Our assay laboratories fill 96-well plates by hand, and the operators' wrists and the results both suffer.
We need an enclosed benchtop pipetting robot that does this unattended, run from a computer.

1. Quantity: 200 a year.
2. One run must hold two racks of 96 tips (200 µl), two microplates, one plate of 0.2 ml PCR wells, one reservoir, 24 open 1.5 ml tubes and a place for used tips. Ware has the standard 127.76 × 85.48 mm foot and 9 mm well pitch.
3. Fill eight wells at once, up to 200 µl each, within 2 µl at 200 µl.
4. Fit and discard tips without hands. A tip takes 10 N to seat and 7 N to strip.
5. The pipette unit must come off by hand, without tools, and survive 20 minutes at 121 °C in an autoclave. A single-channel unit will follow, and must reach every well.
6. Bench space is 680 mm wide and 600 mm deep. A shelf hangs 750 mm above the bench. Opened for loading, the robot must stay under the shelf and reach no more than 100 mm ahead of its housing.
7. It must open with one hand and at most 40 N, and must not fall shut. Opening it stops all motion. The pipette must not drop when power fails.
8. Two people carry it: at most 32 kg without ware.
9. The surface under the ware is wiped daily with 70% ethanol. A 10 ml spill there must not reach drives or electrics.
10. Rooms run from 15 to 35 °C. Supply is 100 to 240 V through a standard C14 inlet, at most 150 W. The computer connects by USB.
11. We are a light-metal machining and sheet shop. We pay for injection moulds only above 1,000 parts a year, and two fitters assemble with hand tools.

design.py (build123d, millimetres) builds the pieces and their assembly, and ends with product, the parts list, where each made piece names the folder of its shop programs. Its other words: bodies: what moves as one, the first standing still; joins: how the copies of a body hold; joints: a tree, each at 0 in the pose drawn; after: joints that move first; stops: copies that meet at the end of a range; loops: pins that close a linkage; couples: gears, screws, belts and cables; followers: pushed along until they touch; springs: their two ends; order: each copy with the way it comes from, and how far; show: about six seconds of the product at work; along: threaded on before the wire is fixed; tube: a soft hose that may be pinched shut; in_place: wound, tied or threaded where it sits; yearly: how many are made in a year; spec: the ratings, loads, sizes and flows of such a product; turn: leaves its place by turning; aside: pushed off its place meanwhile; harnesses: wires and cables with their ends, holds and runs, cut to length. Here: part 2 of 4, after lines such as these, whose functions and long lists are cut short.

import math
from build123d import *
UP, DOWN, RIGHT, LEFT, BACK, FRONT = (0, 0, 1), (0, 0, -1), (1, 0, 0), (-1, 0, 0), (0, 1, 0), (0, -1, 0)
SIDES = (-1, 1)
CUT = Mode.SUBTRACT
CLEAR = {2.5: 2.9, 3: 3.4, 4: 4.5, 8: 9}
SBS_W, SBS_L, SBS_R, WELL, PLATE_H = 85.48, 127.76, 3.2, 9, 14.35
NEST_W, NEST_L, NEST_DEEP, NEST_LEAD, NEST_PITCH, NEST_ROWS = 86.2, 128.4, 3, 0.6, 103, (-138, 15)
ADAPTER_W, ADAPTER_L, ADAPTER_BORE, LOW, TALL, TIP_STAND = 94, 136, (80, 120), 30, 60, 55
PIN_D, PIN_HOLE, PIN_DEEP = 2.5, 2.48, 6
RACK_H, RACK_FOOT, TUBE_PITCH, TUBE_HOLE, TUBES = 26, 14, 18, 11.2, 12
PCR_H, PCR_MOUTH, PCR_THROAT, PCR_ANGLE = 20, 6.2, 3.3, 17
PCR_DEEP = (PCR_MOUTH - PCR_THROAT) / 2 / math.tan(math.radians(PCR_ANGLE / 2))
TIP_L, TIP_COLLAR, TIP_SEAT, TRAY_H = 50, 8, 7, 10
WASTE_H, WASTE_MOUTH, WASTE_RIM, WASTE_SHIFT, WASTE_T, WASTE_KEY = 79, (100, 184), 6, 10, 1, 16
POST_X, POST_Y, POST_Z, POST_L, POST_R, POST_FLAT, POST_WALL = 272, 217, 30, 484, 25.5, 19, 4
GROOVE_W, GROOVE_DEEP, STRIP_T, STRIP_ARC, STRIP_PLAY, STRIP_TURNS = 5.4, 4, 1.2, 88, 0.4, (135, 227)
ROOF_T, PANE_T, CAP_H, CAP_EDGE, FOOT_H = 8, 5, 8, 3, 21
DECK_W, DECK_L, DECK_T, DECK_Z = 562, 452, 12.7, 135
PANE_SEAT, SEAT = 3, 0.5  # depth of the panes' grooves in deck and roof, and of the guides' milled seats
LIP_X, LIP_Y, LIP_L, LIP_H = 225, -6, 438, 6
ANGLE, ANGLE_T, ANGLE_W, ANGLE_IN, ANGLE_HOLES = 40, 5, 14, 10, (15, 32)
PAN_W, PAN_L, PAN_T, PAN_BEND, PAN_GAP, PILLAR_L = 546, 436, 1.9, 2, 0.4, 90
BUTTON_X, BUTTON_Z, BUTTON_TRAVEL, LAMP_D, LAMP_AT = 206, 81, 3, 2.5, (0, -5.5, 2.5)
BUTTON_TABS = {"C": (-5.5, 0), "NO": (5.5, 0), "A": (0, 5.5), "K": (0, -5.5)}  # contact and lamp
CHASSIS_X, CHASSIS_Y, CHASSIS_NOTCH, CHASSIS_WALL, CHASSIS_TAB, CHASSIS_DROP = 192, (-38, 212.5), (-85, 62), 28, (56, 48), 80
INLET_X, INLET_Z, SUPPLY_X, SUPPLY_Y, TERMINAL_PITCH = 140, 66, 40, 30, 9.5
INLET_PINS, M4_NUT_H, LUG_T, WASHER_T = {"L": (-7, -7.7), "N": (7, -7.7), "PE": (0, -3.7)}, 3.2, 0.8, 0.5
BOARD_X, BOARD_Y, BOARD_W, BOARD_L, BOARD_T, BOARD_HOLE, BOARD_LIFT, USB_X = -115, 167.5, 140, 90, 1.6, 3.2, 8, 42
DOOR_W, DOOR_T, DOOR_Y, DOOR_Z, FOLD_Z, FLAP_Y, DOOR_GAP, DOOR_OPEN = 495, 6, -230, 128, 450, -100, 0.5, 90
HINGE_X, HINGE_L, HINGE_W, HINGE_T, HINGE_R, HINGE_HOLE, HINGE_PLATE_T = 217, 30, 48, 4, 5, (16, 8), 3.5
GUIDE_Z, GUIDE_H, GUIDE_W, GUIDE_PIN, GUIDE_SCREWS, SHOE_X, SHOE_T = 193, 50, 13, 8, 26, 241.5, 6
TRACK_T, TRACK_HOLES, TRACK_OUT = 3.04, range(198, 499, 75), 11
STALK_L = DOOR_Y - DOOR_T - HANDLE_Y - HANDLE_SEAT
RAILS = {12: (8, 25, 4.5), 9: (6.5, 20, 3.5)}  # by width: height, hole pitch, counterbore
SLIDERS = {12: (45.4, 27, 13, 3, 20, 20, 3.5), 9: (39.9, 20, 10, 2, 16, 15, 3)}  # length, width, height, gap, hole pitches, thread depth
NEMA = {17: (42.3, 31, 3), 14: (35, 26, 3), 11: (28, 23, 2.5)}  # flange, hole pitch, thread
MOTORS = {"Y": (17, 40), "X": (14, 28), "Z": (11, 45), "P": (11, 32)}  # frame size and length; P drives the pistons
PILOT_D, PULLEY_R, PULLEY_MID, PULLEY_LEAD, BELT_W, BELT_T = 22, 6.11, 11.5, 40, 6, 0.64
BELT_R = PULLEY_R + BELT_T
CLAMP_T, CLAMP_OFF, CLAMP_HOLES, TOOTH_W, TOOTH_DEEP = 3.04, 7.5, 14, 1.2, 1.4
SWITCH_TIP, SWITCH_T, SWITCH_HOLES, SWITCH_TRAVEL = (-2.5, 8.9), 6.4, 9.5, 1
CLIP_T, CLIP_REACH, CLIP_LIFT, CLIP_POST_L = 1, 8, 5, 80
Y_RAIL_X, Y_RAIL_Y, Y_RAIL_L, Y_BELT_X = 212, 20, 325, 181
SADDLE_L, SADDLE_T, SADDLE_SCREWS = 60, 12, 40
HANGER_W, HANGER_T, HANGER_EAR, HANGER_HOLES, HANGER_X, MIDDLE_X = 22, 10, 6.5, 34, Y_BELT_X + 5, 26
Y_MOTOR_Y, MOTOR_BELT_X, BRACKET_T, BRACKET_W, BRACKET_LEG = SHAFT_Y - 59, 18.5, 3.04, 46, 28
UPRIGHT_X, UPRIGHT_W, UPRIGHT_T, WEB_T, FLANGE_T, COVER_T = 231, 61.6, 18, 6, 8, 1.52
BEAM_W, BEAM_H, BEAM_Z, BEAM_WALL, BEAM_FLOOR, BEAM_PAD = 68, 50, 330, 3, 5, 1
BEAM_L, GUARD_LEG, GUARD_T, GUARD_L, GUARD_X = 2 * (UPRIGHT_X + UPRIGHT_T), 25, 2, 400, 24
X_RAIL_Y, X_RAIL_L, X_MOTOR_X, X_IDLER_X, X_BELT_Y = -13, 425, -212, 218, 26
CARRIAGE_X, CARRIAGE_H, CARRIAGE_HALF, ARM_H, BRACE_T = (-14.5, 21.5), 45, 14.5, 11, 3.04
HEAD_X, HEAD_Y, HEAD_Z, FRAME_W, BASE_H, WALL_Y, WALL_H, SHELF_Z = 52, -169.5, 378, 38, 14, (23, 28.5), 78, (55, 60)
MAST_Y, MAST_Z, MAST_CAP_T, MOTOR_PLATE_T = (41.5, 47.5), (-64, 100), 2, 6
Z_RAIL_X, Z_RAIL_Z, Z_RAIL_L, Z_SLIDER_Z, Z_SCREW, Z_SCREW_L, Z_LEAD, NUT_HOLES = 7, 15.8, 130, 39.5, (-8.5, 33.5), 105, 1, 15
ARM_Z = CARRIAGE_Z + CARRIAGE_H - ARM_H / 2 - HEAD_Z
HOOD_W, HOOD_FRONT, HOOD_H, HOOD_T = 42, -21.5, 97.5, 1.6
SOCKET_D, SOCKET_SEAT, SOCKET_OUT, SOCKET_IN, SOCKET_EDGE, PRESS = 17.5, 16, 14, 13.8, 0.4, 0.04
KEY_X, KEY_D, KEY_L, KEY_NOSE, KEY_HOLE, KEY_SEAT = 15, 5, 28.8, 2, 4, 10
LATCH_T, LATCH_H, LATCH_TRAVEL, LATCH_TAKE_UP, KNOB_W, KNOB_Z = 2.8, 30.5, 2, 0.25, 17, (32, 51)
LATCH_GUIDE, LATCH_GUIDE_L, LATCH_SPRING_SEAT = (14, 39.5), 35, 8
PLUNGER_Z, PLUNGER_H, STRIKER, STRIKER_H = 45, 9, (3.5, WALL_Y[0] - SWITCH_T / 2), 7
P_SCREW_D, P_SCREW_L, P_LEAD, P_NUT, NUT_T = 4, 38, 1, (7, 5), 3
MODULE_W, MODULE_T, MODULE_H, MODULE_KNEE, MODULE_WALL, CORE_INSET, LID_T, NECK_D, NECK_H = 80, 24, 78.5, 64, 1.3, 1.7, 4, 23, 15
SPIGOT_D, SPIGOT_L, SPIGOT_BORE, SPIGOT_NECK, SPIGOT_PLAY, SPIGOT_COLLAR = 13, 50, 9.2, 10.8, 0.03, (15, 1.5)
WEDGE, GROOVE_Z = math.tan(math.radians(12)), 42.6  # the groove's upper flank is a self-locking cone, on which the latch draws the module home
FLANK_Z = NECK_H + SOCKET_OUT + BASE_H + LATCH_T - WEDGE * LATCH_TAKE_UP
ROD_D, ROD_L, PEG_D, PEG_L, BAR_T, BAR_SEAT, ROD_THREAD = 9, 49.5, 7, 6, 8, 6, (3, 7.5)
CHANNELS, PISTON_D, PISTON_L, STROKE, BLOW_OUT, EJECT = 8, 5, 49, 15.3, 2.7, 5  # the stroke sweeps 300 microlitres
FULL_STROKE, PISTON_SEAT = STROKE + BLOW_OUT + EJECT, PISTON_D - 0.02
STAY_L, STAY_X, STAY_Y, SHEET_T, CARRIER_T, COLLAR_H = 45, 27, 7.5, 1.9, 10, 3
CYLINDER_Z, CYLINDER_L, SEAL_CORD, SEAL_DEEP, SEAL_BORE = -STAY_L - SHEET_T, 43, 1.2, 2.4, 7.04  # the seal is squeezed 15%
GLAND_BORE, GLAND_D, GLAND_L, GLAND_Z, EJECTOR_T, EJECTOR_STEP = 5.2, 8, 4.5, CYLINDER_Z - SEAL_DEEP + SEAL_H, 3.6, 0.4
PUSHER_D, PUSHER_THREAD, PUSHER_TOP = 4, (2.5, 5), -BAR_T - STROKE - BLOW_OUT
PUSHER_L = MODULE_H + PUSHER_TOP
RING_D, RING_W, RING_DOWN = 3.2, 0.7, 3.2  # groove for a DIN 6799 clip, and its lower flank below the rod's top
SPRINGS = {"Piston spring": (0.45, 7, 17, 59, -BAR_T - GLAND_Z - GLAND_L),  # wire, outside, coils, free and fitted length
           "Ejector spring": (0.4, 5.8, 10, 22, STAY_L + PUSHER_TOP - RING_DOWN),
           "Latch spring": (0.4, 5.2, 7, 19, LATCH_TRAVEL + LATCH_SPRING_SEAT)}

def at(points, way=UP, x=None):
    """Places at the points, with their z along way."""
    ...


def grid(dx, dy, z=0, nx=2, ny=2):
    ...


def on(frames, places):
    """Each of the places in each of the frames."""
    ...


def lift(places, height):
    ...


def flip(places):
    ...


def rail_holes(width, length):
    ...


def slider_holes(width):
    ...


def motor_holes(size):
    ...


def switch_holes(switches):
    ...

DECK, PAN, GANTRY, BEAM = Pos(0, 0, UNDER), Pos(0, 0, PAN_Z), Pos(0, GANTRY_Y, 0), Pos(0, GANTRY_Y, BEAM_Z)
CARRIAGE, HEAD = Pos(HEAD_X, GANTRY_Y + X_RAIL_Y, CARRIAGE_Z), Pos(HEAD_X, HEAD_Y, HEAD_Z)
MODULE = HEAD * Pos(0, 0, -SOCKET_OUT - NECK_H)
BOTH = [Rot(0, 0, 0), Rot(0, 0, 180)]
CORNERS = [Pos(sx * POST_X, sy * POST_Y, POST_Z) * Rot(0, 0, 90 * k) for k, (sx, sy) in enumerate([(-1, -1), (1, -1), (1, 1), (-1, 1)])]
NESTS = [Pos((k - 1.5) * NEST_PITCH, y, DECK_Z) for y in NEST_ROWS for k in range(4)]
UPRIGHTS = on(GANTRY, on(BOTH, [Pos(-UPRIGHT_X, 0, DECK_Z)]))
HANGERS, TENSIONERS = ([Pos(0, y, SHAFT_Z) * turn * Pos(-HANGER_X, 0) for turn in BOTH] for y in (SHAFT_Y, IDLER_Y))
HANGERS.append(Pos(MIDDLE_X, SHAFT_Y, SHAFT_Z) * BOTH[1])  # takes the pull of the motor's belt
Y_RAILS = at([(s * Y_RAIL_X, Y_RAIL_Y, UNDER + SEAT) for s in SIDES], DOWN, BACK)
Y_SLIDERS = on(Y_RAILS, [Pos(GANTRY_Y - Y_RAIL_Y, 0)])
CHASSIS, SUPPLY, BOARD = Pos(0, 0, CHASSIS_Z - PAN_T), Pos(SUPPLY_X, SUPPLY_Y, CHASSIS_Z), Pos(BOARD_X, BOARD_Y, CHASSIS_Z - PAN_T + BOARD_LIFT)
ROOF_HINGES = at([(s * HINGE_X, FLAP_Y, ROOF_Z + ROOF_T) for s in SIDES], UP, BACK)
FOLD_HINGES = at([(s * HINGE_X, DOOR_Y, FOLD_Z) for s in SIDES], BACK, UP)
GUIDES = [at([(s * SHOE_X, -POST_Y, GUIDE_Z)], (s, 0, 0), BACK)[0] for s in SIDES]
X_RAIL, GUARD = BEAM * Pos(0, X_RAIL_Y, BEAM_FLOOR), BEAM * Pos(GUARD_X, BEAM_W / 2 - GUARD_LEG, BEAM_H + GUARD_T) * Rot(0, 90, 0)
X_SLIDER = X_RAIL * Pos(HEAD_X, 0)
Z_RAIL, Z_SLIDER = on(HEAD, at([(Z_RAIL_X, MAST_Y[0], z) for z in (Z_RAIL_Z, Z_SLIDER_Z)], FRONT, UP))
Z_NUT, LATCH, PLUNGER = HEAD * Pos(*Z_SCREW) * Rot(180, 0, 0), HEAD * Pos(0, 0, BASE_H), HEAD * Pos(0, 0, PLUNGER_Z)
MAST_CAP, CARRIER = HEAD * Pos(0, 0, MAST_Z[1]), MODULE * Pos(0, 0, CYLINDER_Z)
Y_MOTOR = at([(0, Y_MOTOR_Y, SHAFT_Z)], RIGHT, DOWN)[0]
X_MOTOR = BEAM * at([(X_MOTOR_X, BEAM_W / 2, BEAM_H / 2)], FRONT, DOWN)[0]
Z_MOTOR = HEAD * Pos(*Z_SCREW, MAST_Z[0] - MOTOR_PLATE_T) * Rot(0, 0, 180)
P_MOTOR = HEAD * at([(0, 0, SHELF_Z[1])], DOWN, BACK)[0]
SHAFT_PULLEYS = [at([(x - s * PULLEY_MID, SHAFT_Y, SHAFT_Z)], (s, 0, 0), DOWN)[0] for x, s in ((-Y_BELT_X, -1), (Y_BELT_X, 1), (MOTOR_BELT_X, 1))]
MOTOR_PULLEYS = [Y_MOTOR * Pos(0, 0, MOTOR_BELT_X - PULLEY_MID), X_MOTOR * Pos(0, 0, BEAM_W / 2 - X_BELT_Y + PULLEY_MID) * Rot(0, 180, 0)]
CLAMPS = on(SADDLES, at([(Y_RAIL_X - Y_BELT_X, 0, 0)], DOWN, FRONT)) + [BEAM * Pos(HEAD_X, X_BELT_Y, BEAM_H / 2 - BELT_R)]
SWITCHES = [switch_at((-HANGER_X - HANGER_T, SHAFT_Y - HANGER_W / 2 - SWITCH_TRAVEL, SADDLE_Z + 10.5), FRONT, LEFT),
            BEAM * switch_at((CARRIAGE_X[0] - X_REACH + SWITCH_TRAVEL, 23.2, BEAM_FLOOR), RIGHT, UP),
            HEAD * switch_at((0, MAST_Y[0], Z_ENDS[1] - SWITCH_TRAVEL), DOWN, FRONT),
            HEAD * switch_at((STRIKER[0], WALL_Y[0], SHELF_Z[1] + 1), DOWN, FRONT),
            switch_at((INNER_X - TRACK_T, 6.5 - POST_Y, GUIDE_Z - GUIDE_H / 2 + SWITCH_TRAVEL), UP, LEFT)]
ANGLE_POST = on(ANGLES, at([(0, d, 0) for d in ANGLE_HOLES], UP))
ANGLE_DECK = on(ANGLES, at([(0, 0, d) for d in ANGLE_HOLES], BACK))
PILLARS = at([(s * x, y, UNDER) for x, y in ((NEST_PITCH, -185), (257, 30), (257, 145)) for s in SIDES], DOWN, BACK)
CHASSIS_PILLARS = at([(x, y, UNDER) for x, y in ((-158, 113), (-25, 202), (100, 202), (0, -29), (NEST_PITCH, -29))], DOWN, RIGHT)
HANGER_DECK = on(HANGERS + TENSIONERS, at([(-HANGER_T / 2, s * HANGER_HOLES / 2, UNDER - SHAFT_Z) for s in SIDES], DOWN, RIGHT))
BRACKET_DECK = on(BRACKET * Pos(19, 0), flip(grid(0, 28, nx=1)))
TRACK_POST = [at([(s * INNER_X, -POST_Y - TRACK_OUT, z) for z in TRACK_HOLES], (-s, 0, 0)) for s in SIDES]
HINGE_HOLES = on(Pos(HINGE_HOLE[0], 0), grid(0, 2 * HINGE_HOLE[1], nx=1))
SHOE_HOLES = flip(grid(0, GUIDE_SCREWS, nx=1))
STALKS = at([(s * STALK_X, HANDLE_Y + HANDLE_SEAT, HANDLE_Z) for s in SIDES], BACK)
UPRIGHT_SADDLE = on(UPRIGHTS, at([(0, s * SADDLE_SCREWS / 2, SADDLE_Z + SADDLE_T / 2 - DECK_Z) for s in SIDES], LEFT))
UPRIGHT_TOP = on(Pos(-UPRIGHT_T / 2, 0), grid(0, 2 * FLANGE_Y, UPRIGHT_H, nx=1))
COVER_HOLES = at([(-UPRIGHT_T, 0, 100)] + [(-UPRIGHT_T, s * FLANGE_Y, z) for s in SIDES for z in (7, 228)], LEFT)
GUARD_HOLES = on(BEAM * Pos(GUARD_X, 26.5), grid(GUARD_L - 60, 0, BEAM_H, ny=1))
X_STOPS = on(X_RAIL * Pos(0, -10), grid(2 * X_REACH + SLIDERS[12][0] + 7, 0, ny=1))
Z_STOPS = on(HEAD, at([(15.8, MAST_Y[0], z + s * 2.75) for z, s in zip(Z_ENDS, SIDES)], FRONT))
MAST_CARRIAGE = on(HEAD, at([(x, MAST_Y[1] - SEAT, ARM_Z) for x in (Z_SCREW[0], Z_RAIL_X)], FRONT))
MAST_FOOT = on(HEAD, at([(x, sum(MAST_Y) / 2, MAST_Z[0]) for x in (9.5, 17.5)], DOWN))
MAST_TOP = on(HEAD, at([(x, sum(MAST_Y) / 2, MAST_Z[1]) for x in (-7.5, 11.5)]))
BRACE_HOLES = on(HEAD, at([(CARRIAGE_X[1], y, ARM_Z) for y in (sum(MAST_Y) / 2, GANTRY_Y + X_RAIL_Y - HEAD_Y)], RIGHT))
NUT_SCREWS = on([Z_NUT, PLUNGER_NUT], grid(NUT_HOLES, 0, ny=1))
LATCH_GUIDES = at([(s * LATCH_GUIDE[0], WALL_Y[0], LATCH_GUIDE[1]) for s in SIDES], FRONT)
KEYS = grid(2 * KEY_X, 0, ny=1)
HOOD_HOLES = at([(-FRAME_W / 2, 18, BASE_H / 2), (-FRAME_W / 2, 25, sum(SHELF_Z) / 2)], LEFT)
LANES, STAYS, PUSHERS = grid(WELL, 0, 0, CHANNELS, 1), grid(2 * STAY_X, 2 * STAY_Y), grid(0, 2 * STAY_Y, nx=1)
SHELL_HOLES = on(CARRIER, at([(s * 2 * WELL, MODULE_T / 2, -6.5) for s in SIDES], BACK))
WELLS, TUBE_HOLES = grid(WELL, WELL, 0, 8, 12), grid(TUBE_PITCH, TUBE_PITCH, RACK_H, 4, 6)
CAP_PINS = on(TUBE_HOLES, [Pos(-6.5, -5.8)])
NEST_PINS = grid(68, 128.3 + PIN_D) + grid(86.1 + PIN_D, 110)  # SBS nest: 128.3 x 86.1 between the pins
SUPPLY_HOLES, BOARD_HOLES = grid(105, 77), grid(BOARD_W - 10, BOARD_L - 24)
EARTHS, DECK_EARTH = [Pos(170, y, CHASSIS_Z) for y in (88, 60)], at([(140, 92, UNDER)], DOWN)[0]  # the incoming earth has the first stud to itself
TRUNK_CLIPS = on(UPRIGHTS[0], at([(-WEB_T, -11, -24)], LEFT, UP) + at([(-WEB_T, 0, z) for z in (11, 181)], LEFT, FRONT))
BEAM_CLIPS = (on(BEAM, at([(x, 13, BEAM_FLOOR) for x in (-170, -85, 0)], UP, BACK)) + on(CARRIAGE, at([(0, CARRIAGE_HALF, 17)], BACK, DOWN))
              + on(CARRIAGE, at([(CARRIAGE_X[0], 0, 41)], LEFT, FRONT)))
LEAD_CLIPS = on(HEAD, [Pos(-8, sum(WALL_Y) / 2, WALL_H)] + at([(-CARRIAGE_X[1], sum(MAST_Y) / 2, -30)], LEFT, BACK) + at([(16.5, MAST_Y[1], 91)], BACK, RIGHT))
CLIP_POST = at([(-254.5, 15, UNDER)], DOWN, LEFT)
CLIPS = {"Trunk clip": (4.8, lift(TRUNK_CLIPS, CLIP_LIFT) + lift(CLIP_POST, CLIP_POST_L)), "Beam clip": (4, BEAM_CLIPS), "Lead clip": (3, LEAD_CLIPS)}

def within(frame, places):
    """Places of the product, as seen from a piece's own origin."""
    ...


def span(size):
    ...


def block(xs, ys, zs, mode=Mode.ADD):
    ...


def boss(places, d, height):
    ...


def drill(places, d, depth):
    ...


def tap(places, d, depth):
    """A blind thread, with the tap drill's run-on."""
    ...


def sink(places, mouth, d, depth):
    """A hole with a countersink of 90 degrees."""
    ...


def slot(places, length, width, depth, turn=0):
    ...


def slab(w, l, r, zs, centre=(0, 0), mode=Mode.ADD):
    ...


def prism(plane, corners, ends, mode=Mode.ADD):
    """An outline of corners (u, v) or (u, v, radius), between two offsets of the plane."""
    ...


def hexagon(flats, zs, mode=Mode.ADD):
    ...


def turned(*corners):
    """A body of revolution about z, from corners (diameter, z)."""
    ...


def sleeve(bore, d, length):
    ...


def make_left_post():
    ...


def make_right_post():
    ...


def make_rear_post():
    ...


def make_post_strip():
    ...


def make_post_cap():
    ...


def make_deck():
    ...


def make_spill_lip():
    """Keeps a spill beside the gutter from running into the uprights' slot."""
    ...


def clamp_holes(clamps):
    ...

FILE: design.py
def make_mast():
    w, t, neck, shoulder = CARRIAGE_X[1], MAST_Y[1] - MAST_Y[0], -12, ARM_Z + ARM_H / 2 + 3
    with BuildPart() as part:
        prism(Plane.XZ, [(-w, MAST_Z[0]), (w, MAST_Z[0]), (w, MAST_Z[1], 5), (neck, MAST_Z[1], 2), (neck, shoulder, 3.5), (-w, shoulder, 2)], (-MAST_Y[1], -MAST_Y[0]))
        drill(within(HEAD, on(Z_RAIL, rail_holes(9, Z_RAIL_L)) + Z_STOPS + flip(lift(LEAD_CLIPS[2:], -t))), 3, t)
        drill(within(HEAD, switch_holes(SWITCHES[2])), 2, t)
        block((-w, w), (MAST_Y[1] - SEAT, MAST_Y[1]), [ARM_Z + z for z in span(ARM_H + 0.03)], CUT)  # keys the mast plumb on the carriage's arm
        sink(lift(within(HEAD, MAST_CARRIAGE), t - SEAT), 2.24 * 4, CLEAR[4], t)
        tap(within(HEAD, MAST_FOOT + MAST_TOP + LEAD_CLIPS[1:2]), 3, 7)
        tap(within(HEAD, BRACE_HOLES[:1]), 3, 6)
    return part.part


def make_mast_cap():
    """Guards the terminals of the Z switch."""
    with BuildPart() as part:
        slab(32, 15, 1.5, (0, MAST_CAP_T), (-1, MAST_Y[1] - 7.5))
        slab(12, 6, 2, (0, MAST_CAP_T), (1.5, MAST_Y[0] - SWITCH_T / 2), CUT)  # for the wires
        drill(flip(within(MAST_CAP, MAST_TOP)), CLEAR[3], MAST_CAP_T)
    return part.part


def make_motor_plate():
    t = MOTOR_PLATE_T
    with BuildPart() as part:
        slab(46, 31, 2, (0, t), (-7.5, 0))
        drill([Pos(0, 0, t)], PILOT_D + 0.2, t)
        drill(lift(motor_holes(11), t), CLEAR[2.5], t)
        drill(lift(motor_holes(11), t), 5, 2.8)
        drill(within(Z_MOTOR, lift(MAST_FOOT, t)), CLEAR[3], t)
    return part.part


# Head
def make_head_frame():
    front, back = WALL_Y
    pad = MAST_Y[0] - SLIDERS[9][2]
    with BuildPart() as part:
        block(span(FRAME_W), (-17.5, back), (0, BASE_H))
        block(span(FRAME_W), WALL_Y, (0, WALL_H))
        block(span(FRAME_W), (-14.5, back), SHELF_Z)
        block((-3.5, FRAME_W / 2), (back, pad), (25, SHELF_Z[1]))
        block((-FRAME_W / 2, 2), (back, MAST_Y[0] - 1), (0, BASE_H))
        drill([Pos(0, 0, BASE_H)], SOCKET_SEAT, BASE_H)
        drill(flip(KEYS), KEY_HOLE, BASE_H)
        drill(lift(motor_holes(11), BASE_H), 4.2, BASE_H)  # a driver reaches the motor's screws through these
        drill(LATCH_GUIDES, 3, pad - front)
        drill(within(HEAD, [Z_NUT]), 9.2, BASE_H)
        drill(within(HEAD, NUT_SCREWS[:2]), 2.5, BASE_H)
        for places, d in (([Pos()], PILOT_D + 0.2), (motor_holes(11), CLEAR[2.5]), ([Pos(*STRIKER)], 5.5)):
            drill(lift(places, SHELF_Z[1]), d, SHELF_Z[1] - SHELF_Z[0])
        screws = lift(within(HEAD, on(Z_SLIDER, slider_holes(9))), pad - front)
        drill(screws, CLEAR[3], pad - front)
        drill(screws, 6, 3)
        drill(within(HEAD, switch_holes(SWITCHES[3])), 2, back - front)
        tap(within(HEAD, LEAD_CLIPS[:1]) + HOOD_HOLES, 3, 7)
    return part.part


def make_head_cover():
    w, cheek, plinth, back = HOOD_W / 2, -16.8, 30, MAST_Y[0] - 1
    with BuildPart() as part:
        with BuildSketch(Plane.YZ):  # the nose sweeps back toward the top
            with BuildLine():
                Polyline((cheek, HOOD_H), (0, HOOD_H), (0, 0), (HOOD_FRONT, 0), (HOOD_FRONT, 64))
                TangentArc((HOOD_FRONT, 64), (cheek, HOOD_H), tangent=(0, 1))
            make_face()
        extrude(amount=w, both=True)
        prism(Plane.XY, [(-19, 0), (-19, cheek), (-14, HOOD_FRONT, 7), (14, HOOD_FRONT, 7), (19, cheek), (19, 0)], (0, HOOD_H), Mode.INTERSECT)
        prism(Plane.XY, [(-w, back), (-w, cheek, 1.5), (w, cheek, 1.5), (w, back)], (0, HOOD_H))
        prism(Plane.XY, [(-w, 0), (-w, HOOD_FRONT, 2.5), (w, HOOD_FRONT, 2.5), (w, 0)], (0, plinth))
        with BuildSketch(Plane.XZ):  # the crown
            with Locations((0, HOOD_H - 100.2)):
                Circle(100)
        extrude(amount=50, both=True, mode=Mode.INTERSECT)
        slab(8, 6, 1, (HOOD_H - 3, HOOD_H + 3), (-14, 3))  # the tag on the crown
        inside = span(HOOD_W - 2 * HOOD_T)
        block(inside, (cheek + HOOD_T, back), (0, 93.5), CUT)
        block(inside, (HOOD_FRONT + HOOD_T, 0), (0, plinth - HOOD_T), CUT)
        block(span(26), (HOOD_FRONT + HOOD_T, 0), (0, 66), CUT)
        block(inside, (29.5, back), (0, HOOD_H), CUT)  # passes the Z switch and the lead screw
        block(span(KNOB_W + 1), (HOOD_FRONT, 0), (KNOB_Z[0] - 0.5, KNOB_Z[1] + 0.5), CUT)
        boss(HOOD_HOLES, 7, 1)
        drill(flip(HOOD_HOLES), CLEAR[3], 3)
    return part.part


def make_socket():
    """Pressed into the frame up to its shoulder."""
    seat, e = SOCKET_SEAT + PRESS, SOCKET_EDGE
    return turned((SPIGOT_D, e - SOCKET_OUT), (SPIGOT_D + 2 * e, -SOCKET_OUT), (SOCKET_D - 2 * e, -SOCKET_OUT), (SOCKET_D, e - SOCKET_OUT), (SOCKET_D, 0),
                  (seat, 0), (seat, SOCKET_IN - e), (seat - 2 * e, SOCKET_IN), (SPIGOT_D + 2 * e, SOCKET_IN), (SPIGOT_D, SOCKET_IN - e))


def make_key_pin():
    """Pressed in up to its shoulder; its point finds the lid's hole when the module is offered 5 degrees askew."""
    seat = KEY_HOLE + 0.03
    return turned((0, -KEY_L), (2.2, -KEY_L), (KEY_D, KEY_NOSE - KEY_L), (KEY_D, 0), (seat, 0), (seat, KEY_SEAT - 0.8), (seat - 0.6, KEY_SEAT), (0, KEY_SEAT))


def make_latch():
    """The release button. Its cheeks run, greased, on two shoulder screws in line with the finger; the eye in its floor catches the spigot's groove."""
    low, top = (z - BASE_H for z in KNOB_Z)
    knob, w, front, inside, back = KNOB_W / 2, 18.5, -14.5, -12.7, WALL_Y[0] - LATCH_TRAVEL
    half = [(knob, -26, 3), (knob, front, 5), (w, front), (w, back)]
    guides = on(Pos(0, 0, -BASE_H), LATCH_GUIDES)
    with BuildPart() as part:
        prism(Plane.XY, half + [(-x, *rest) for x, *rest in half[::-1]], (0, LATCH_H))
        block((-w, w), (-26, -17.5), (0, low), CUT)
        prism(Plane.XY, [(-knob, inside), (-knob, -26, 3), (knob, -26, 3), (knob, inside)], (low, top))
        slab(19, 50, 5, (LATCH_T, top), (0, inside + 25), CUT)
        slot([Pos(0, SPIGOT_NECK / 2 + LATCH_TAKE_UP - 7.5, LATCH_T)], 15, SPIGOT_D + 0.6, LATCH_T, 90)
        drill(flip(guides), 4.2, LATCH_GUIDE_L)
        drill(flip(guides), 5.6, LATCH_TRAVEL + LATCH_SPRING_SEAT)
        drill(flip(lift(guides, LATCH_GUIDE_L - LATCH_TAKE_UP)), 7.4, 6)
    return part.part


def make_plunger():
    """Carries the nut of the piston drive; its tail slides on the frame's wall, so that it can't turn, and its peg trips the home switch."""
    reach, seat, tail = PLUNGER_Z + SOCKET_OUT + NECK_H - ROD_L, PLUNGER_H - NUT_T, WALL_Y[0] - 0.1
    with BuildPart() as part:
        prism(Plane.XY, [(-8.5, -10.5, 4.5), (8.5, -10.5, 4.5), (8.5, tail, 1), (-8.5, tail, 1)], (0, PLUNGER_H))
        block(span(17), span(23), (seat, PLUNGER_H), CUT)
        boss([Pos(0, 0, -reach)], 8.6, reach)
        boss([Pos(*STRIKER, PLUNGER_H)], 4, STRIKER_H)
        drill([Pos(0, 0, seat)], P_NUT[0] + 0.1, P_NUT[1] + 0.2)
        drill([Pos(0, 0, seat)], CLEAR[P_SCREW_D], seat + reach)
        drill(within(PLUNGER, NUT_SCREWS[2:]), 2.5, seat)
    return part.part


# Eight-channel module
def module_outline(inset=0.0, width=MODULE_W, depth=MODULE_T, swell=2.5):
    w, t = width / 2 - inset, depth / 2 - inset
    with BuildSketch() as outline:
        half = [(w, t), (15, t), (10, t + swell), (-10, t + swell), (-15, t), (-w, t)]
        Polygon(*half, *[(-x, -y) for x, y in half], align=None)
        fillet(outline.vertices(), 7 - inset)
    return outline.sketch


def module_mouth(inset=0.0):
    return module_outline(inset, MODULE_W - 5, MODULE_T - 2, 0.6)


def make_module_shell():
    with BuildPart() as part:
        for inset, mode in ((0, Mode.ADD), (MODULE_WALL, CUT)):
            extrude(module_outline(inset), -MODULE_KNEE, mode=mode)
            loft([Pos(0, 0, -MODULE_KNEE) * module_outline(inset), Pos(0, 0, -MODULE_H) * module_mouth(inset)], ruled=True, mode=mode)
        slot(at([(-26, -MODULE_T / 2, -19)], FRONT, UP), 26, 6, 0.3)  # seat of the volume label
        boss(flip(lift(within(MODULE, SHELL_HOLES), -1)), 5, CORE_INSET - 1)
        drill(within(MODULE, SHELL_HOLES), CLEAR[3], 3)
    return part.part


def make_module_lid():
    with BuildPart() as part:
        extrude(module_outline(), LID_T)
        boss([Pos()], NECK_D, NECK_H)
        drill([Pos(0, 0, NECK_H)], SPIGOT_D, NECK_H)
        drill(flip([Pos()]), SPIGOT_COLLAR[0] + 0.5, SPIGOT_COLLAR[1])
        drill(flip(KEYS), KEY_D + 0.1, LID_T)
        sink(lift(STAYS, LID_T), 2.24 * 3, CLEAR[3], LID_T)
    return part.part


def make_spigot():
    """Pressed through the lid from below, up to its collar."""
    seat, d, (collar, thick) = SPIGOT_D + PRESS, SPIGOT_D - SPIGOT_PLAY, SPIGOT_COLLAR
    return turned((SPIGOT_BORE, 0), (collar, 0), (collar, thick), (seat, thick), (seat, NECK_H - 0.5), (d, NECK_H), (d, GROOVE_Z), (SPIGOT_NECK, GROOVE_Z), (SPIGOT_NECK, FLANK_Z),
                  (d, FLANK_Z + WEDGE * (d - SPIGOT_NECK) / 2), (d, SPIGOT_L - 2.6), (SPIGOT_NECK - 0.4, SPIGOT_L), (SPIGOT_BORE, SPIGOT_L))


def make_push_rod():
    with BuildPart() as part:
        add(turned((0, PEG_L), (ROD_D, PEG_L), (ROD_D, ROD_L - 0.3), (ROD_D - 0.6, ROD_L), (0, ROD_L)))
        tap(at([(0, 0, PEG_L)], DOWN), *ROD_THREAD)
    return part.part


def make_piston_bar():
    w, t, ear = CHANNELS * WELL / 2, 4.5, STAY_Y + 2.5
    half = [(w, t, 2), (4, t, 2.5), (4, ear, 1), (-4, ear, 1), (-4, t, 2.5), (-w, t, 2)]
    with BuildPart() as part:
        prism(Plane.XY, half + [(-x, -y, r) for x, y, r in half], (-BAR_T, 0))
        boss([Pos()], PEG_D, PEG_L)
        tap([Pos(0, 0, PEG_L)], 3, 5.8)
        drill(flip(lift(LANES, -BAR_T)), PISTON_SEAT, BAR_SEAT + 0.5)
    return part.part


def make_piston():
    d = PISTON_D
    return turned((0, 0), (0, -PISTON_L), (d - 0.6, -PISTON_L), (d, 1 - PISTON_L), (d, -1), (d - 0.6, 0))


def make_ejector_rod():
    d, low, high = PUSHER_D, -RING_DOWN, RING_W - RING_DOWN
    with BuildPart() as part:
        add(turned((0, 0), (0, -PUSHER_L), (d, -PUSHER_L), (d, low), (RING_D, low), (RING_D, high), (d, high), (d, -0.3), (d - 0.6, 0)))
        tap(at([(0, 0, -PUSHER_L)], DOWN), *PUSHER_THREAD)
    return part.part


def cylinder_air():
    return turned((0, 0), (0, -CYLINDER_L), (2.7, -CYLINDER_L), (3.2, -31), (5.3, -28.5), (5.8, -SEAL_DEEP), (SEAL_BORE, -SEAL_DEEP), (SEAL_BORE, 0))


def cylinder_body():
    """Ends in a tip cone 200: 4.75 across, widening 0.07 a mm, with a lead-in that finds the tip's mouth."""
    return turned((0, 0), (0, -CYLINDER_L), (3.9, -CYLINDER_L), (4.8, 0.7 - CYLINDER_L), (5.52, 11 - CYLINDER_L), (7.1, -29), (7.6, -COLLAR_H), (8.8, -COLLAR_H), (8.8, 0))


def make_cylinder():
    with BuildPart() as part:
        add(cylinder_body())
        add(cylinder_air(), mode=CUT)
    return part.part


def make_cylinder_carrier():
    with BuildPart() as part:
        extrude(module_outline(CORE_INSET), -CARRIER_T)
        slot([Pos()], CHANNELS * WELL, WELL, COLLAR_H)
        for places, d in ((LANES, 7.7), (STAYS, 3), (PUSHERS, PUSHER_D + 0.2)):
            drill(places, d, CARRIER_T)
        tap(lift(within(CARRIER, SHELL_HOLES), -CORE_INSET), 3, 5.2)
    return part.part


def make_thrust_ring():
    """The piston spring stands on it, and so keeps the O-ring on the floor of its recess and the cylinder on its collar."""
    bore, d = GLAND_BORE, SEAL_BORE - 0.14
    return turned((bore, 0), (d, 0), (d, GLAND_L - 1), (GLAND_D, GLAND_L - 1), (GLAND_D, GLAND_L), (bore, GLAND_L))


def make_seal_plate():
    with BuildPart() as part:
        extrude(module_outline(CORE_INSET), SHEET_T)
        drill(flip(LANES), 7.2, SHEET_T)
        drill(flip(PUSHERS), PUSHER_D + 0.6, SHEET_T)
        slot(grid(2 * STAY_X, 2 * STAY_Y + 4, SHEET_T), CLEAR[3] + 4, CLEAR[3], SHEET_T, 90)
    return part.part


def make_ejector():
    """Its underside rises in steps from the middle, so that it loosens the tips pair by pair."""
    with BuildPart() as part:
        extrude(module_mouth(), -EJECTOR_T)
        for k in range(1, CHANNELS // 2):
            with Locations(*BOTH):
                block((k * WELL, MODULE_W), span(MODULE_W), (-EJECTOR_T, k * EJECTOR_STEP - EJECTOR_T), CUT)
        drill(LANES, 6.1, EJECTOR_T)
        sink(flip(lift(PUSHERS, -EJECTOR_T)), 2.24 * 2.5, CLEAR[2.5], EJECTOR_T)
    return part.part


def spring(name):
    wire, outside, _, _, fitted = SPRINGS[name]
    return sleeve(outside - 2 * wire, outside, fitted)


def make_piston_spring():
    return spring("Piston spring")


def make_ejector_spring():
    return spring("Ejector spring")


def make_latch_spring():
    return spring("Latch spring")


# Deck ware
def adapter(height):
    w, l = ADAPTER_W / 2, ADAPTER_L / 2
    quarter = [(w - 3.5, 45, 8.5), (w, 49, 3), (w, l - 5, 2), (w - 5, l, 2), (30, l, 3), (26, l - 3.5, 8.5)]
    half = quarter + [(-x, y, r) for x, y, r in quarter[::-1]]
    with BuildPart() as part:
        prism(Plane.XY, half + [(-x, -y, r) for x, y, r in half], (0, height))
        drill(grid(76, ADAPTER_L + 16, height), 17, height)  # shallow flutes
        slab(NEST_W - 0.2, NEST_L - 0.2, SBS_R, (-NEST_DEEP, 0))  # a close foot for the SBS nest
        block(*map(span, ADAPTER_BORE), (-NEST_DEEP, height), CUT)
        drill(lift(NEST_PINS, height), PIN_HOLE, PIN_DEEP)
        drill(lift(NEST_PINS, height), PIN_D - 0.2, PIN_DEEP + 1)
    return part.part


def make_low_adapter():
    return adapter(LOW)


def make_tall_adapter():
    return adapter(TALL)


def make_tip_adapter():
    return adapter(TIP_STAND)


def make_tube_rack():
    with BuildPart() as part:
        slab(SBS_W, SBS_L, SBS_R, (0, RACK_H))  # SBS plate
        slab(*[size - 4 for size in ADAPTER_BORE], 5, (-RACK_FOOT, 0))  # hangs inside the adapter; on a bench it keeps the tubes clear
        sink(TUBE_HOLES, TUBE_HOLE + 1, TUBE_HOLE, RACK_H + RACK_FOOT)  # for 1.5 ml tubes
        drill(CAP_PINS, PIN_D - 0.05, PIN_DEEP)
    return part.part


def make_pcr_adapter():
    with BuildPart() as part:
        slab(SBS_W, SBS_L, SBS_R, (0, 6.1))  # SBS plate
        slab(77, 116, 2, (0, PCR_H))
        with Locations(*WELLS):  # for 0.2 ml tubes
            add(turned((0, 4), (PCR_THROAT, 4), (PCR_THROAT, PCR_H - PCR_DEEP), (PCR_MOUTH, PCR_H), (0, PCR_H)), mode=CUT)
    return part.part


def waste_form(inset):
    """The box's outside, or with an inset its inside: an SBS plate foot, keyed at one corner, that flares to the mouth."""
    with BuildPart() as form:
        for z, y, w, l, r in ((inset, 0, SBS_W - 0.2, SBS_L - 0.2, 4.5), (NEST_DEEP + 2, 0, SBS_W + 0.2, SBS_L + 0.2, 4.5), (WASTE_H, WASTE_SHIFT, *WASTE_MOUTH, 10)):
            with BuildSketch(Pos(0, y, z)) as level:
                Rectangle(w - 2 * inset, l - 2 * inset)
                for k, corner in enumerate(grid(w, l)):
                    fillet(level.vertices().sort_by_distance(corner.position)[0], (WASTE_KEY if k == 2 and z < WASTE_H else r) - inset)
        loft(ruled=True)
        fillet(form.edges().group_by(Axis.Z)[0], 2.5 - inset)
    return form.part


def make_waste_box():
    with BuildPart() as part:
        add(waste_form(0))
        slab(*[size + 2 * WASTE_RIM for size in WASTE_MOUTH], 0.8, (WASTE_H - WASTE_T, WASTE_H), (0, WASTE_SHIFT))
        add(waste_form(WASTE_T), mode=CUT)
    return part.part


def make_control_board():
    with BuildPart() as part:
        block(span(BOARD_W), span(BOARD_L), (0, BOARD_T))
        drill(flip(BOARD_HOLES), BOARD_HOLE, BOARD_T)
    return part.part


# Bought consumables
def make_tip():
    """Tip 200: 5.2 in the mouth, narrowing 0.07 a mm."""
    return turned((5.2, 0), (4.5, -10), (3.9, -28), (0.5, -TIP_L), (1.1, -TIP_L), (4.7, -28), (5.6, -TIP_COLLAR), (6.6, -TIP_COLLAR), (7, 0))


def make_racked_tips():
    tip = make_tip()
    return Compound([place * tip for place in lift(WELLS, TRAY_H + TIP_COLLAR)])


def make_tip_tray():
    """A grid of ribs under a deck, with an SBS plate flange."""
    with BuildPart() as part:
        slab(78, 116, 4, (-5, TRAY_H))
        slab(SBS_W, SBS_L, SBS_R, (0, 2))
        with Locations(*WELLS):
            block(span(WELL - 1.2), span(WELL - 1.2), (-5, TRAY_H - 1.5), CUT)
        drill(lift(WELLS, TRAY_H), 5.8, 2)
    return part.part


def make_microplate():
    with BuildPart() as part:
        slab(SBS_W, SBS_L, SBS_R, (0, 2.41))
        slab(82, 124, 2.5, (0, PLATE_H))
        slab(78, 120, 2, (0, 2), mode=CUT)
        drill(lift(WELLS, PLATE_H), 6.9, 11)
    return part.part


def make_pcr_plate():
    with BuildPart() as part:
        slab(81, 121, 2, (1.5, 2.3))
        with Locations(*WELLS):
            add(turned((0, 3), (0, -13), (2.3, -13), (PCR_THROAT, -PCR_DEEP), (PCR_MOUTH, 0), (PCR_MOUTH, 3)))
            add(turned((0, 3), (0, -12.5), (1.7, -12.5), (5.5, 0), (5.5, 3)), mode=CUT)
    return part.part


def make_reservoir():
    with BuildPart() as part:
        slab(SBS_W, SBS_L, SBS_R, (0, 2.41))
        slab(83, 125, 3, (0, 44))
        slab(80, 122, 2, (2, 44), mode=CUT)
    return part.part


def make_tube():
    """A 1.5 ml tube that hangs by its rim, with its cap standing open."""
    with BuildPart() as part:
        add(turned((0, -38), (3.5, -38), (10.8, -20), (10.8, 0), (13, 0), (13, 1.2), (9, 1.2), (9, -20), (2.4, -37), (0, -37)))
        prism(Plane.YZ, [(-6, 0.4), (-6, 1.2), (-7.2, 1.2), (-7.2, 11), (-8, 11), (-8, 0.4)], span(4))
        with Locations(*at([(0, -8.1, 16)], BACK)):
            add(turned((0, 0), (13, 0), (13, 1), (9, 1), (9, 3.5), (7.6, 3.5), (7.6, 1), (0, 1)))
    return part.part


# Bought units
def make_rail(width, length):
    height, _, deep = RAILS[width]
    with BuildPart() as part:
        block(span(length), span(width), (0, height))
        with Locations(*grid(0, width, 0.65 * height, nx=1)):
            Box(length, 2, 1.6, mode=CUT)
        drill(lift(rail_holes(width, length), height), 3.5, height)
        drill(lift(rail_holes(width, length), height), 6, deep)
    return part.part


def make_slider(width):
    length, across, height, gap, _, _, deep = SLIDERS[width]
    with BuildPart() as part:
        block(span(length), span(across), (gap, height))
        block(span(length), span(width + 0.1), (0, RAILS[width][0] + 0.15), CUT)
        with Locations(*grid(0, width, 0.65 * RAILS[width][0], nx=1)):
            Box(length, 1.8, 1.5)
        drill(slider_holes(width), 3, deep)
    return part.part


def motor_socket(axis):
    """The mouth of a motor's socket, facing out; the smallest motors have it sideways."""
    size, length = MOTORS[axis]
    side = NEMA[size][0] / 2
    return at([(0, -side - 2, 5 - length)], RIGHT, UP)[0] if size == 11 else at([(0, -side - 5, 5 - length)], FRONT, RIGHT)[0]


def make_motor(axis):
    size, length = MOTORS[axis]
    side, _, thread = NEMA[size]
    with BuildPart() as part:
        block(span(side), span(side), (-length, 0))
        chamfer(part.edges().filter_by(Axis.Z), side / 12)
        boss([Pos()], PILOT_D, 2)
        drill([Pos(0, 0, 2)], 5.06, 22)
        drill(motor_holes(size), thread, 4)
        with Locations(motor_socket(axis)):
            block(span(9 if size == 11 else 12), span(4.2 if size == 11 else 6), (-5.5, 0))
    return part.part


def make_motor_shaft(length):
    with BuildPart() as part:
        boss([Pos(0, 0, -20)], 5, length + 20)
        block((2, 3), span(5), (length - 15, length), CUT)
    return part.part


def make_lead_screw(d, length):
    with BuildPart() as part:
        boss([Pos(0, 0, -20)], 5, 23)
        boss([Pos(0, 0, 3)], d, length - 3)
    return part.part


def make_lead_nut(thread, d, length):
    with BuildPart() as part:
        slab(20.6, 9, 3, (0, NUT_T))
        boss([Pos(0, 0, -length)], d, length)
        drill([Pos(0, 0, NUT_T)], thread, NUT_T + length)
        drill(grid(NUT_HOLES, 0, NUT_T, ny=1), CLEAR[2.5], NUT_T)
    return part.part


def make_pulley(bore):
    with BuildPart() as part:
        add(turned((bore, 0), (16, 0), (16, 8), (2 * PULLEY_R, 8), (2 * PULLEY_R, 15), (16, 15), (16, 16), (bore, 16)))
        with Locations((0, 0, PULLEY_MID)), PolarLocations(PULLEY_R, PULLEY_LEAD // 2):
            Box(1.5, 1.2, 7, mode=CUT)
        drill(at([(8, 0, 3.5)], RIGHT), 3, 8)
    return part.part


def make_idler():
    return turned((5.05, 0.1), (8, 0.1), (8, 0.7), (18, 0.7), (18, 1.5), (2 * PULLEY_R, 1.5), (2 * PULLEY_R, 8.5), (18, 8.5), (18, 9.3), (8, 9.3), (8, 9.9), (5.05, 9.9))


def make_belt(centres):
    """The belt's back, round pulleys at the origin and along x."""
    with BuildPart() as part:
        with BuildSketch(Pos(centres / 2, 0)):
            SlotCenterToCenter(centres, 2 * BELT_R)
            SlotCenterToCenter(centres, 2 * PULLEY_R, mode=CUT)
        extrude(amount=BELT_W / 2, both=True)
    return part.part


def make_hinge_leaf(pinned):
    with BuildPart() as part:
        prism(Plane.XY, [(HINGE_W / 2, -HINGE_L / 2, 3), (HINGE_W / 2, HINGE_L / 2, 3), (0, HINGE_L / 2), (0, 0.1), (HINGE_R + 0.5, 0.1), (HINGE_R + 0.5, -HINGE_L / 2)], (0, HINGE_T))
        barrel = at([(0, 0.1, HINGE_R)], BACK)
        boss(barrel, 2 * HINGE_R, HINGE_L / 2 - 0.1)
        (boss if pinned else drill)(flip(barrel), 5, 12)
        sink(lift(HINGE_HOLES, HINGE_T), 2.24 * 3, CLEAR[3], HINGE_T)
    return part.part


def make_foot_stud():
    with BuildPart() as part:
        with Locations((0, 0, 9)):
            Sphere(6)
        boss([Pos(0, 0, 9)], 7, FOOT_H - 9)
        hexagon(10, (FOOT_H - 5, FOOT_H))
        boss([Pos(0, 0, FOOT_H)], 8, 25)
    return part.part


def make_foot_pad():
    with BuildPart() as part:
        add(turned((0, 0), (40, 0), (40, 4), (26, 13), (0, 13)))
        fillet(part.edges().filter_by(GeomType.CIRCLE).sort_by(Axis.Z)[1:], 3)
        with Locations((0, 0, 9)):
            Sphere(6.02, mode=CUT)
    return part.part


def make_switch():
    with BuildPart() as part:
        block(span(19.8), (-2.9, 7.3), (0, SWITCH_T))
        with Locations(*grid(8, 0, SWITCH_T / 2, 3, 1)):
            block(span(0.5), (-9.3, 0), span(3.2))
        drill(flip(switch_holes(Pos())), 2.35, SWITCH_T)
        drill(at([(SWITCH_TIP[0], 7.3, SWITCH_T / 2)], BACK), 2.1, 2.2)
    return part.part


def make_switch_plunger():
    with BuildPart() as part:
        boss(at([(*SWITCH_TIP, SWITCH_T / 2)], FRONT), 2, 2.8)
    return part.part


def make_button_body():
    with BuildPart() as part:
        add(turned((0, -30), (19, -30), (19, -16), (22, -16), (22, 0), (25, 0), (25, 1), (22, 2.2), (17.2, 2.2), (17.2, -5.5), (0, -5.5)))
        with Locations(*BUTTON_TABS.values()):
            block(span(0.5), span(2.8), (-37, -30))
    return part.part


def make_button():
    with BuildPart() as part:
        add(Pos(0, 0, -2.5) * make_dowel(17, 5))
        drill([Pos(LAMP_AT)], LAMP_D, 1)
    return part.part


def make_supply():
    with BuildPart() as part:
        block((-64.5, 47.5), span(97), (0, 30))
        block(span(129), span(97), (0, 1.5))
        block((47.5, 62.5), span(68), (0, 17))
        with Locations(*grid(0, TERMINAL_PITCH, 0, 1, 8)):
            block((47.5, 62.5), span(1.5), (0, 25))
        boss(lift(SUPPLY_HOLES[1::2], 1.5), 7, 3.5)
        drill(flip(SUPPLY_HOLES), 3, 4)
    return part.part


def make_inlet():
    """IEC 60320 C14, with its fuse drawer above."""
    with BuildPart() as part:
        slab(31, 35, 2, (0, 3))
        slab(27.1, 31.1, 2, (-24, 0))
        prism(Plane.XZ, [(-14.3, -2), (-13, -9), (13, -9), (14.3, -2)], span(8))
        prism(Plane.XY, [(-12.3, -14), (12.3, -14), (12.3, -2.4), (7.3, 2.6), (-7.3, 2.6), (-12.3, -2.4)], (-13.5, 3), CUT)
        block(span(24), (6, 14), (2, 3), CUT)
        with Locations(*INLET_PINS.values()):
            block(span(2), span(4), (-14, 1.5))
            block(span(0.8), span(4.8), (-32, -24))
    return part.part


def make_clip(d):
    with BuildPart() as part:
        block((-CLIP_REACH, 3.5), span(6), (0, 2 * CLIP_T))
        eye = at([(-CLIP_REACH, 3, d / 2 + CLIP_T)], BACK)
        boss(flip(eye), d + 2 * CLIP_T, 6)
        drill(eye, d, 6)
        drill([Pos(0, 0, 2 * CLIP_T)], 3.2, 2 * CLIP_T)
    return part.part


def make_grommet():
    return turned((3.5, 1.2), (9, 1.2), (9, 0), (6, 0), (6, -BEAM_WALL), (9, -BEAM_WALL), (9, -BEAM_WALL - 1.2), (3.5, -BEAM_WALL - 1.2))


def make_tie_mount():
    with BuildPart() as part:
        slab(19, 19, 1.5, (0, 1.8))
        block(span(9), span(6), (0, 4.5))
        block(span(4.2), span(6), (1.8, 3.4), CUT)
    return part.part


def make_standoff(d, flats, length):
    with BuildPart() as part:
        hexagon(flats, (0, length))
        boss([Pos(0, 0, -2 * d)], d, 2 * d)
        drill([Pos(0, 0, length)], d, 10)
    return part.part


def make_nut(d, flats, height):
    with BuildPart() as part:
        hexagon(flats, (0, height))
        drill([Pos(0, 0, height)], d, height)
    return part.part


def make_e_clip():
    with BuildPart() as part:
        add(sleeve(RING_D, 7, 0.6))
        block((0, 4), span(2.7), (0, 1), CUT)
    return part.part


def make_dowel(d, length):
    return turned((0, 0), (d - 0.6, 0), (d, 0.6), (d, length - 0.6), (d - 0.6, length), (0, length))


def make_nest_pin():
    return turned((0, 0), (PIN_D - 0.6, 0), (PIN_D, 0.6), (PIN_D, 10.5), (0.8, 12), (0, 12))


def make_shoulder_screw(d, length):
    with BuildPart() as part:
        add(turned((0, -d - 3), (d - 1, -d - 3), (d - 1, 0), (d, 0), (d, length), (2 * d - 1, length), (2 * d - 1, length + d - 1), (0, length + d - 1)))
        hexagon(d / 2, (length + 1, length + d), CUT)
    return part.part


def make_screw(kind, d, length):
    head = {2: 3.8, 2.5: 4.5, 3: 5.5, 4: 7}.get(d)
    outline = {"ISO4762": [(d, 0), (head, 0), (head, d)], "ISO7380": [(d, 0), (1.9 * d, 0), (1.7 * d, 0.25 * d), (0.9 * d, 0.55 * d)],
               "ISO10642": [(d, -0.62 * d), (2.24 * d, 0)], "ISO4026": [(d, 0)]}[kind]
    top = outline[-1][1]
    with BuildPart() as part:
        add(turned((0, -length), (d, -length), *outline, (0, top)))
        hexagon({"ISO4762": 0.8, "ISO4026": 0.5}.get(kind, 0.64) * d, (top - 0.45 * d, top), CUT)
    return part.part

HINGE_LEAVES = on(ROOF_HINGES + FOLD_HINGES, BOTH)
SCREWS = {  # standard, thread, length, places; those in metal on the drives and the gantry are set with threadlocker
    "Angle screw": ("ISO4762", 4, 12, lift(ANGLE_DECK, ANGLE_T)),
    "Post screw": ("ISO4762", 4, 10, lift(ANGLE_POST, ANGLE_T)),
    "Cap screw": ("ISO10642", 8, 35, lift(CORNERS, POST_L + ROOF_T + CAP_H)),
    "Pan screw": ("ISO7380", 4, 10, lift(PILLARS, PILLAR_L + PAN_T)),
    "Chassis screw": ("ISO7380", 4, 10, lift(CHASSIS_PILLARS, CHASSIS_DROP + PAN_T)),
    "Supply screw": ("ISO7380", 3, 4, lift(flip(on(SUPPLY, SUPPLY_HOLES)), PAN_T)),  # they enter the supply 2 deep, clear of its board
    "Board screw": ("ISO7380", 3, 6, lift(on(BOARD, BOARD_HOLES), BOARD_T)),
    "Earth stud": ("ISO7380", 4, 16, lift(flip(EARTHS), PAN_T)),
    "Earth screw": ("ISO7380", 4, 8, lift([DECK_EARTH], LUG_T + WASHER_T)),
    "Track screw": ("ISO7380", 3, 8, lift(TRACK_POST[0] + TRACK_POST[1], TRACK_T)),
    "Roof hinge screw": ("ISO10642", 3, 12, lift(on(HINGE_LEAVES[:4], HINGE_HOLES), HINGE_T)),
    "Fold hinge screw": ("ISO10642", 3, 10, lift(on(HINGE_LEAVES[4:], HINGE_HOLES), HINGE_T)),
    "Shoe screw": ("ISO7380", 3, 16, lift(on(GUIDES, SHOE_HOLES), GUIDE_W - 3)),
    "Handle screw": ("ISO7380", 4, 45, lift(STALKS, STALK_L + DOOR_T)),
    "Y rail screw": ("ISO4762", 3, 10, lift(on(Y_RAILS, rail_holes(12, Y_RAIL_L)), 3.5)),
    "X rail screw": ("ISO4762", 3, 8, lift(on(X_RAIL, rail_holes(12, X_RAIL_L)), 3.5)),
    "Z rail screw": ("ISO4762", 3, 8, lift(on(Z_RAIL, rail_holes(9, Z_RAIL_L)), 3)),
    "Hanger screw": ("ISO4762", 4, 12, lift(HANGER_DECK, HANGER_EAR)),
    "Bracket screw": ("ISO4762", 4, 10, lift(BRACKET_DECK, BRACKET_T)),
    "Y motor screw": ("ISO4762", 3, 6, lift(on(Y_MOTOR, motor_holes(17)), BRACKET_T)),
    "X motor screw": ("ISO7380", 3, 6, lift(on(X_MOTOR, motor_holes(14)), BEAM_WALL)),
    "Z motor screw": ("ISO4762", 2.5, 6, lift(on(Z_MOTOR, motor_holes(11)), MOTOR_PLATE_T - 2.8)),
    "Piston motor screw": ("ISO4762", 2.5, 8, lift(on(P_MOTOR, motor_holes(11)), SHELF_Z[1] - SHELF_Z[0])),
    "Set screw": ("ISO4026", 3, 4, on(SHAFT_PULLEYS, at([(7.5, 0, 3.5)], RIGHT)) + on(MOTOR_PULLEYS, at([(6, 0, 3.5)], RIGHT))),
    "Saddle screw": ("ISO4762", 3, 12, lift(on(Y_SLIDERS, slider_holes(12)), SADDLE_T - 3)),
    "Clamp screw": ("ISO4762", 3, 8, lift(clamp_holes(CLAMPS), CLAMP_T + BELT_T)),
    "Upright screw": ("ISO10642", 4, 16, lift(UPRIGHT_SADDLE, WEB_T)),
    "Beam screw": ("ISO7380", 4, 10, lift(on(UPRIGHTS, UPRIGHT_TOP), BEAM_WALL)),
    "Cover screw": ("ISO7380", 3, 8, lift(on(UPRIGHTS, COVER_HOLES), COVER_T)),
    "X stop screw": ("ISO4762", 4, 5, X_STOPS),
    "Z stop screw": ("ISO4762", 3, 5, Z_STOPS),
    "Carriage screw": ("ISO4762", 3, 35, lift(on(X_SLIDER, slider_holes(12)), 32)),
    "Mast screw": ("ISO10642", 4, 12, lift(MAST_CARRIAGE, MAST_Y[1] - SEAT - MAST_Y[0])),
    "Mast cap screw": ("ISO7380", 3, 8, lift(MAST_TOP, MAST_CAP_T)),
    "Brace screw": ("ISO10642", 3, 8, lift(BRACE_HOLES, BRACE_T)),
    "Motor plate screw": ("ISO4762", 3, 12, lift(MAST_FOOT, MOTOR_PLATE_T)),
    "Frame screw": ("ISO7380", 3, 8, lift(on(Z_SLIDER, slider_holes(9)), 5.5)),
    "Nut screw": ("ISO4762", 2.5, 8, lift(NUT_SCREWS, NUT_T)),
    "Head cover screw": ("ISO7380", 3, 8, lift(on(HEAD, HOOD_HOLES), (HOOD_W - FRAME_W) / 2)),
    "Switch screw": ("ISO4762", 2, 10, lift(switch_holes(SWITCHES), SWITCH_T)),
    "Trunk clip screw": ("ISO7380", 3, 12, lift(TRUNK_CLIPS, CLIP_LIFT + 2 * CLIP_T)),
    "Clip screw": ("ISO7380", 3, 6, lift(BEAM_CLIPS + LEAD_CLIPS + lift(CLIP_POST, CLIP_POST_L), 2 * CLIP_T)),
    "Rod stud": ("ISO4026", 3, 12, [MODULE * Pos(0, 0, PEG_L + 7)]),
    "Guard screw": ("ISO7380", 3, 5, lift(GUARD_HOLES, GUARD_T)),
    "Lid screw": ("ISO10642", 3, 10, lift(on(MODULE, STAYS), LID_T)),
    "Shell screw": ("ISO7380", 3, 6, SHELL_HOLES),
    "Ejector screw": ("ISO10642", 2.5, 8, flip(lift(on(MODULE, PUSHERS), -MODULE_H - EJECTOR_T))),
}


def copies(piece, places):
    return [place * piece for place in places]


def screws(name):
    return copies(make_screw(*SCREWS[name][:3]), SCREWS[name][3])


def clips(name):
    return copies(make_clip(CLIPS[name][0]), CLIPS[name][1])


LOW_NESTS, TALL_NESTS, TIP_NESTS = [NESTS[0], NESTS[3], NESTS[5]], NESTS[1:3], NESTS[6:]
RACK, PCR, TROUGH = lift(LOW_NESTS, LOW)
PISTONS, EJECTOR_RODS = lift(on(MODULE, LANES), BAR_SEAT - BAR_T), lift(on(MODULE, PUSHERS), PUSHER_TOP)
TIPS = lift(on(CARRIER, LANES), TIP_SEAT - CYLINDER_L)
BEARINGS = on(HANGERS, at([(0, 0, 0)], LEFT))
LATCH_SPRINGS = on(HEAD, LATCH_GUIDES)

if __name__ == "__main__":
    assembly = Compound(children=[
        DECK * make_deck(),  # Deck-1
        *copies(make_spill_lip(), [Pos(s * LIP_X, LIP_Y, DECK_Z) for s in SIDES]),  # Spill lip
        CORNERS[0] * make_left_post(),  # Left post-1
        CORNERS[1] * make_right_post(),  # Right post-1
        *copies(make_rear_post(), CORNERS[2:]),  # Rear post
        *copies(make_post_strip(), on(CORNERS, [Rot(0, 0, turn) for turn in STRIP_TURNS])),  # Post strip
        *copies(make_post_cap(), lift(CORNERS, POST_L + ROOF_T)),  # Post cap
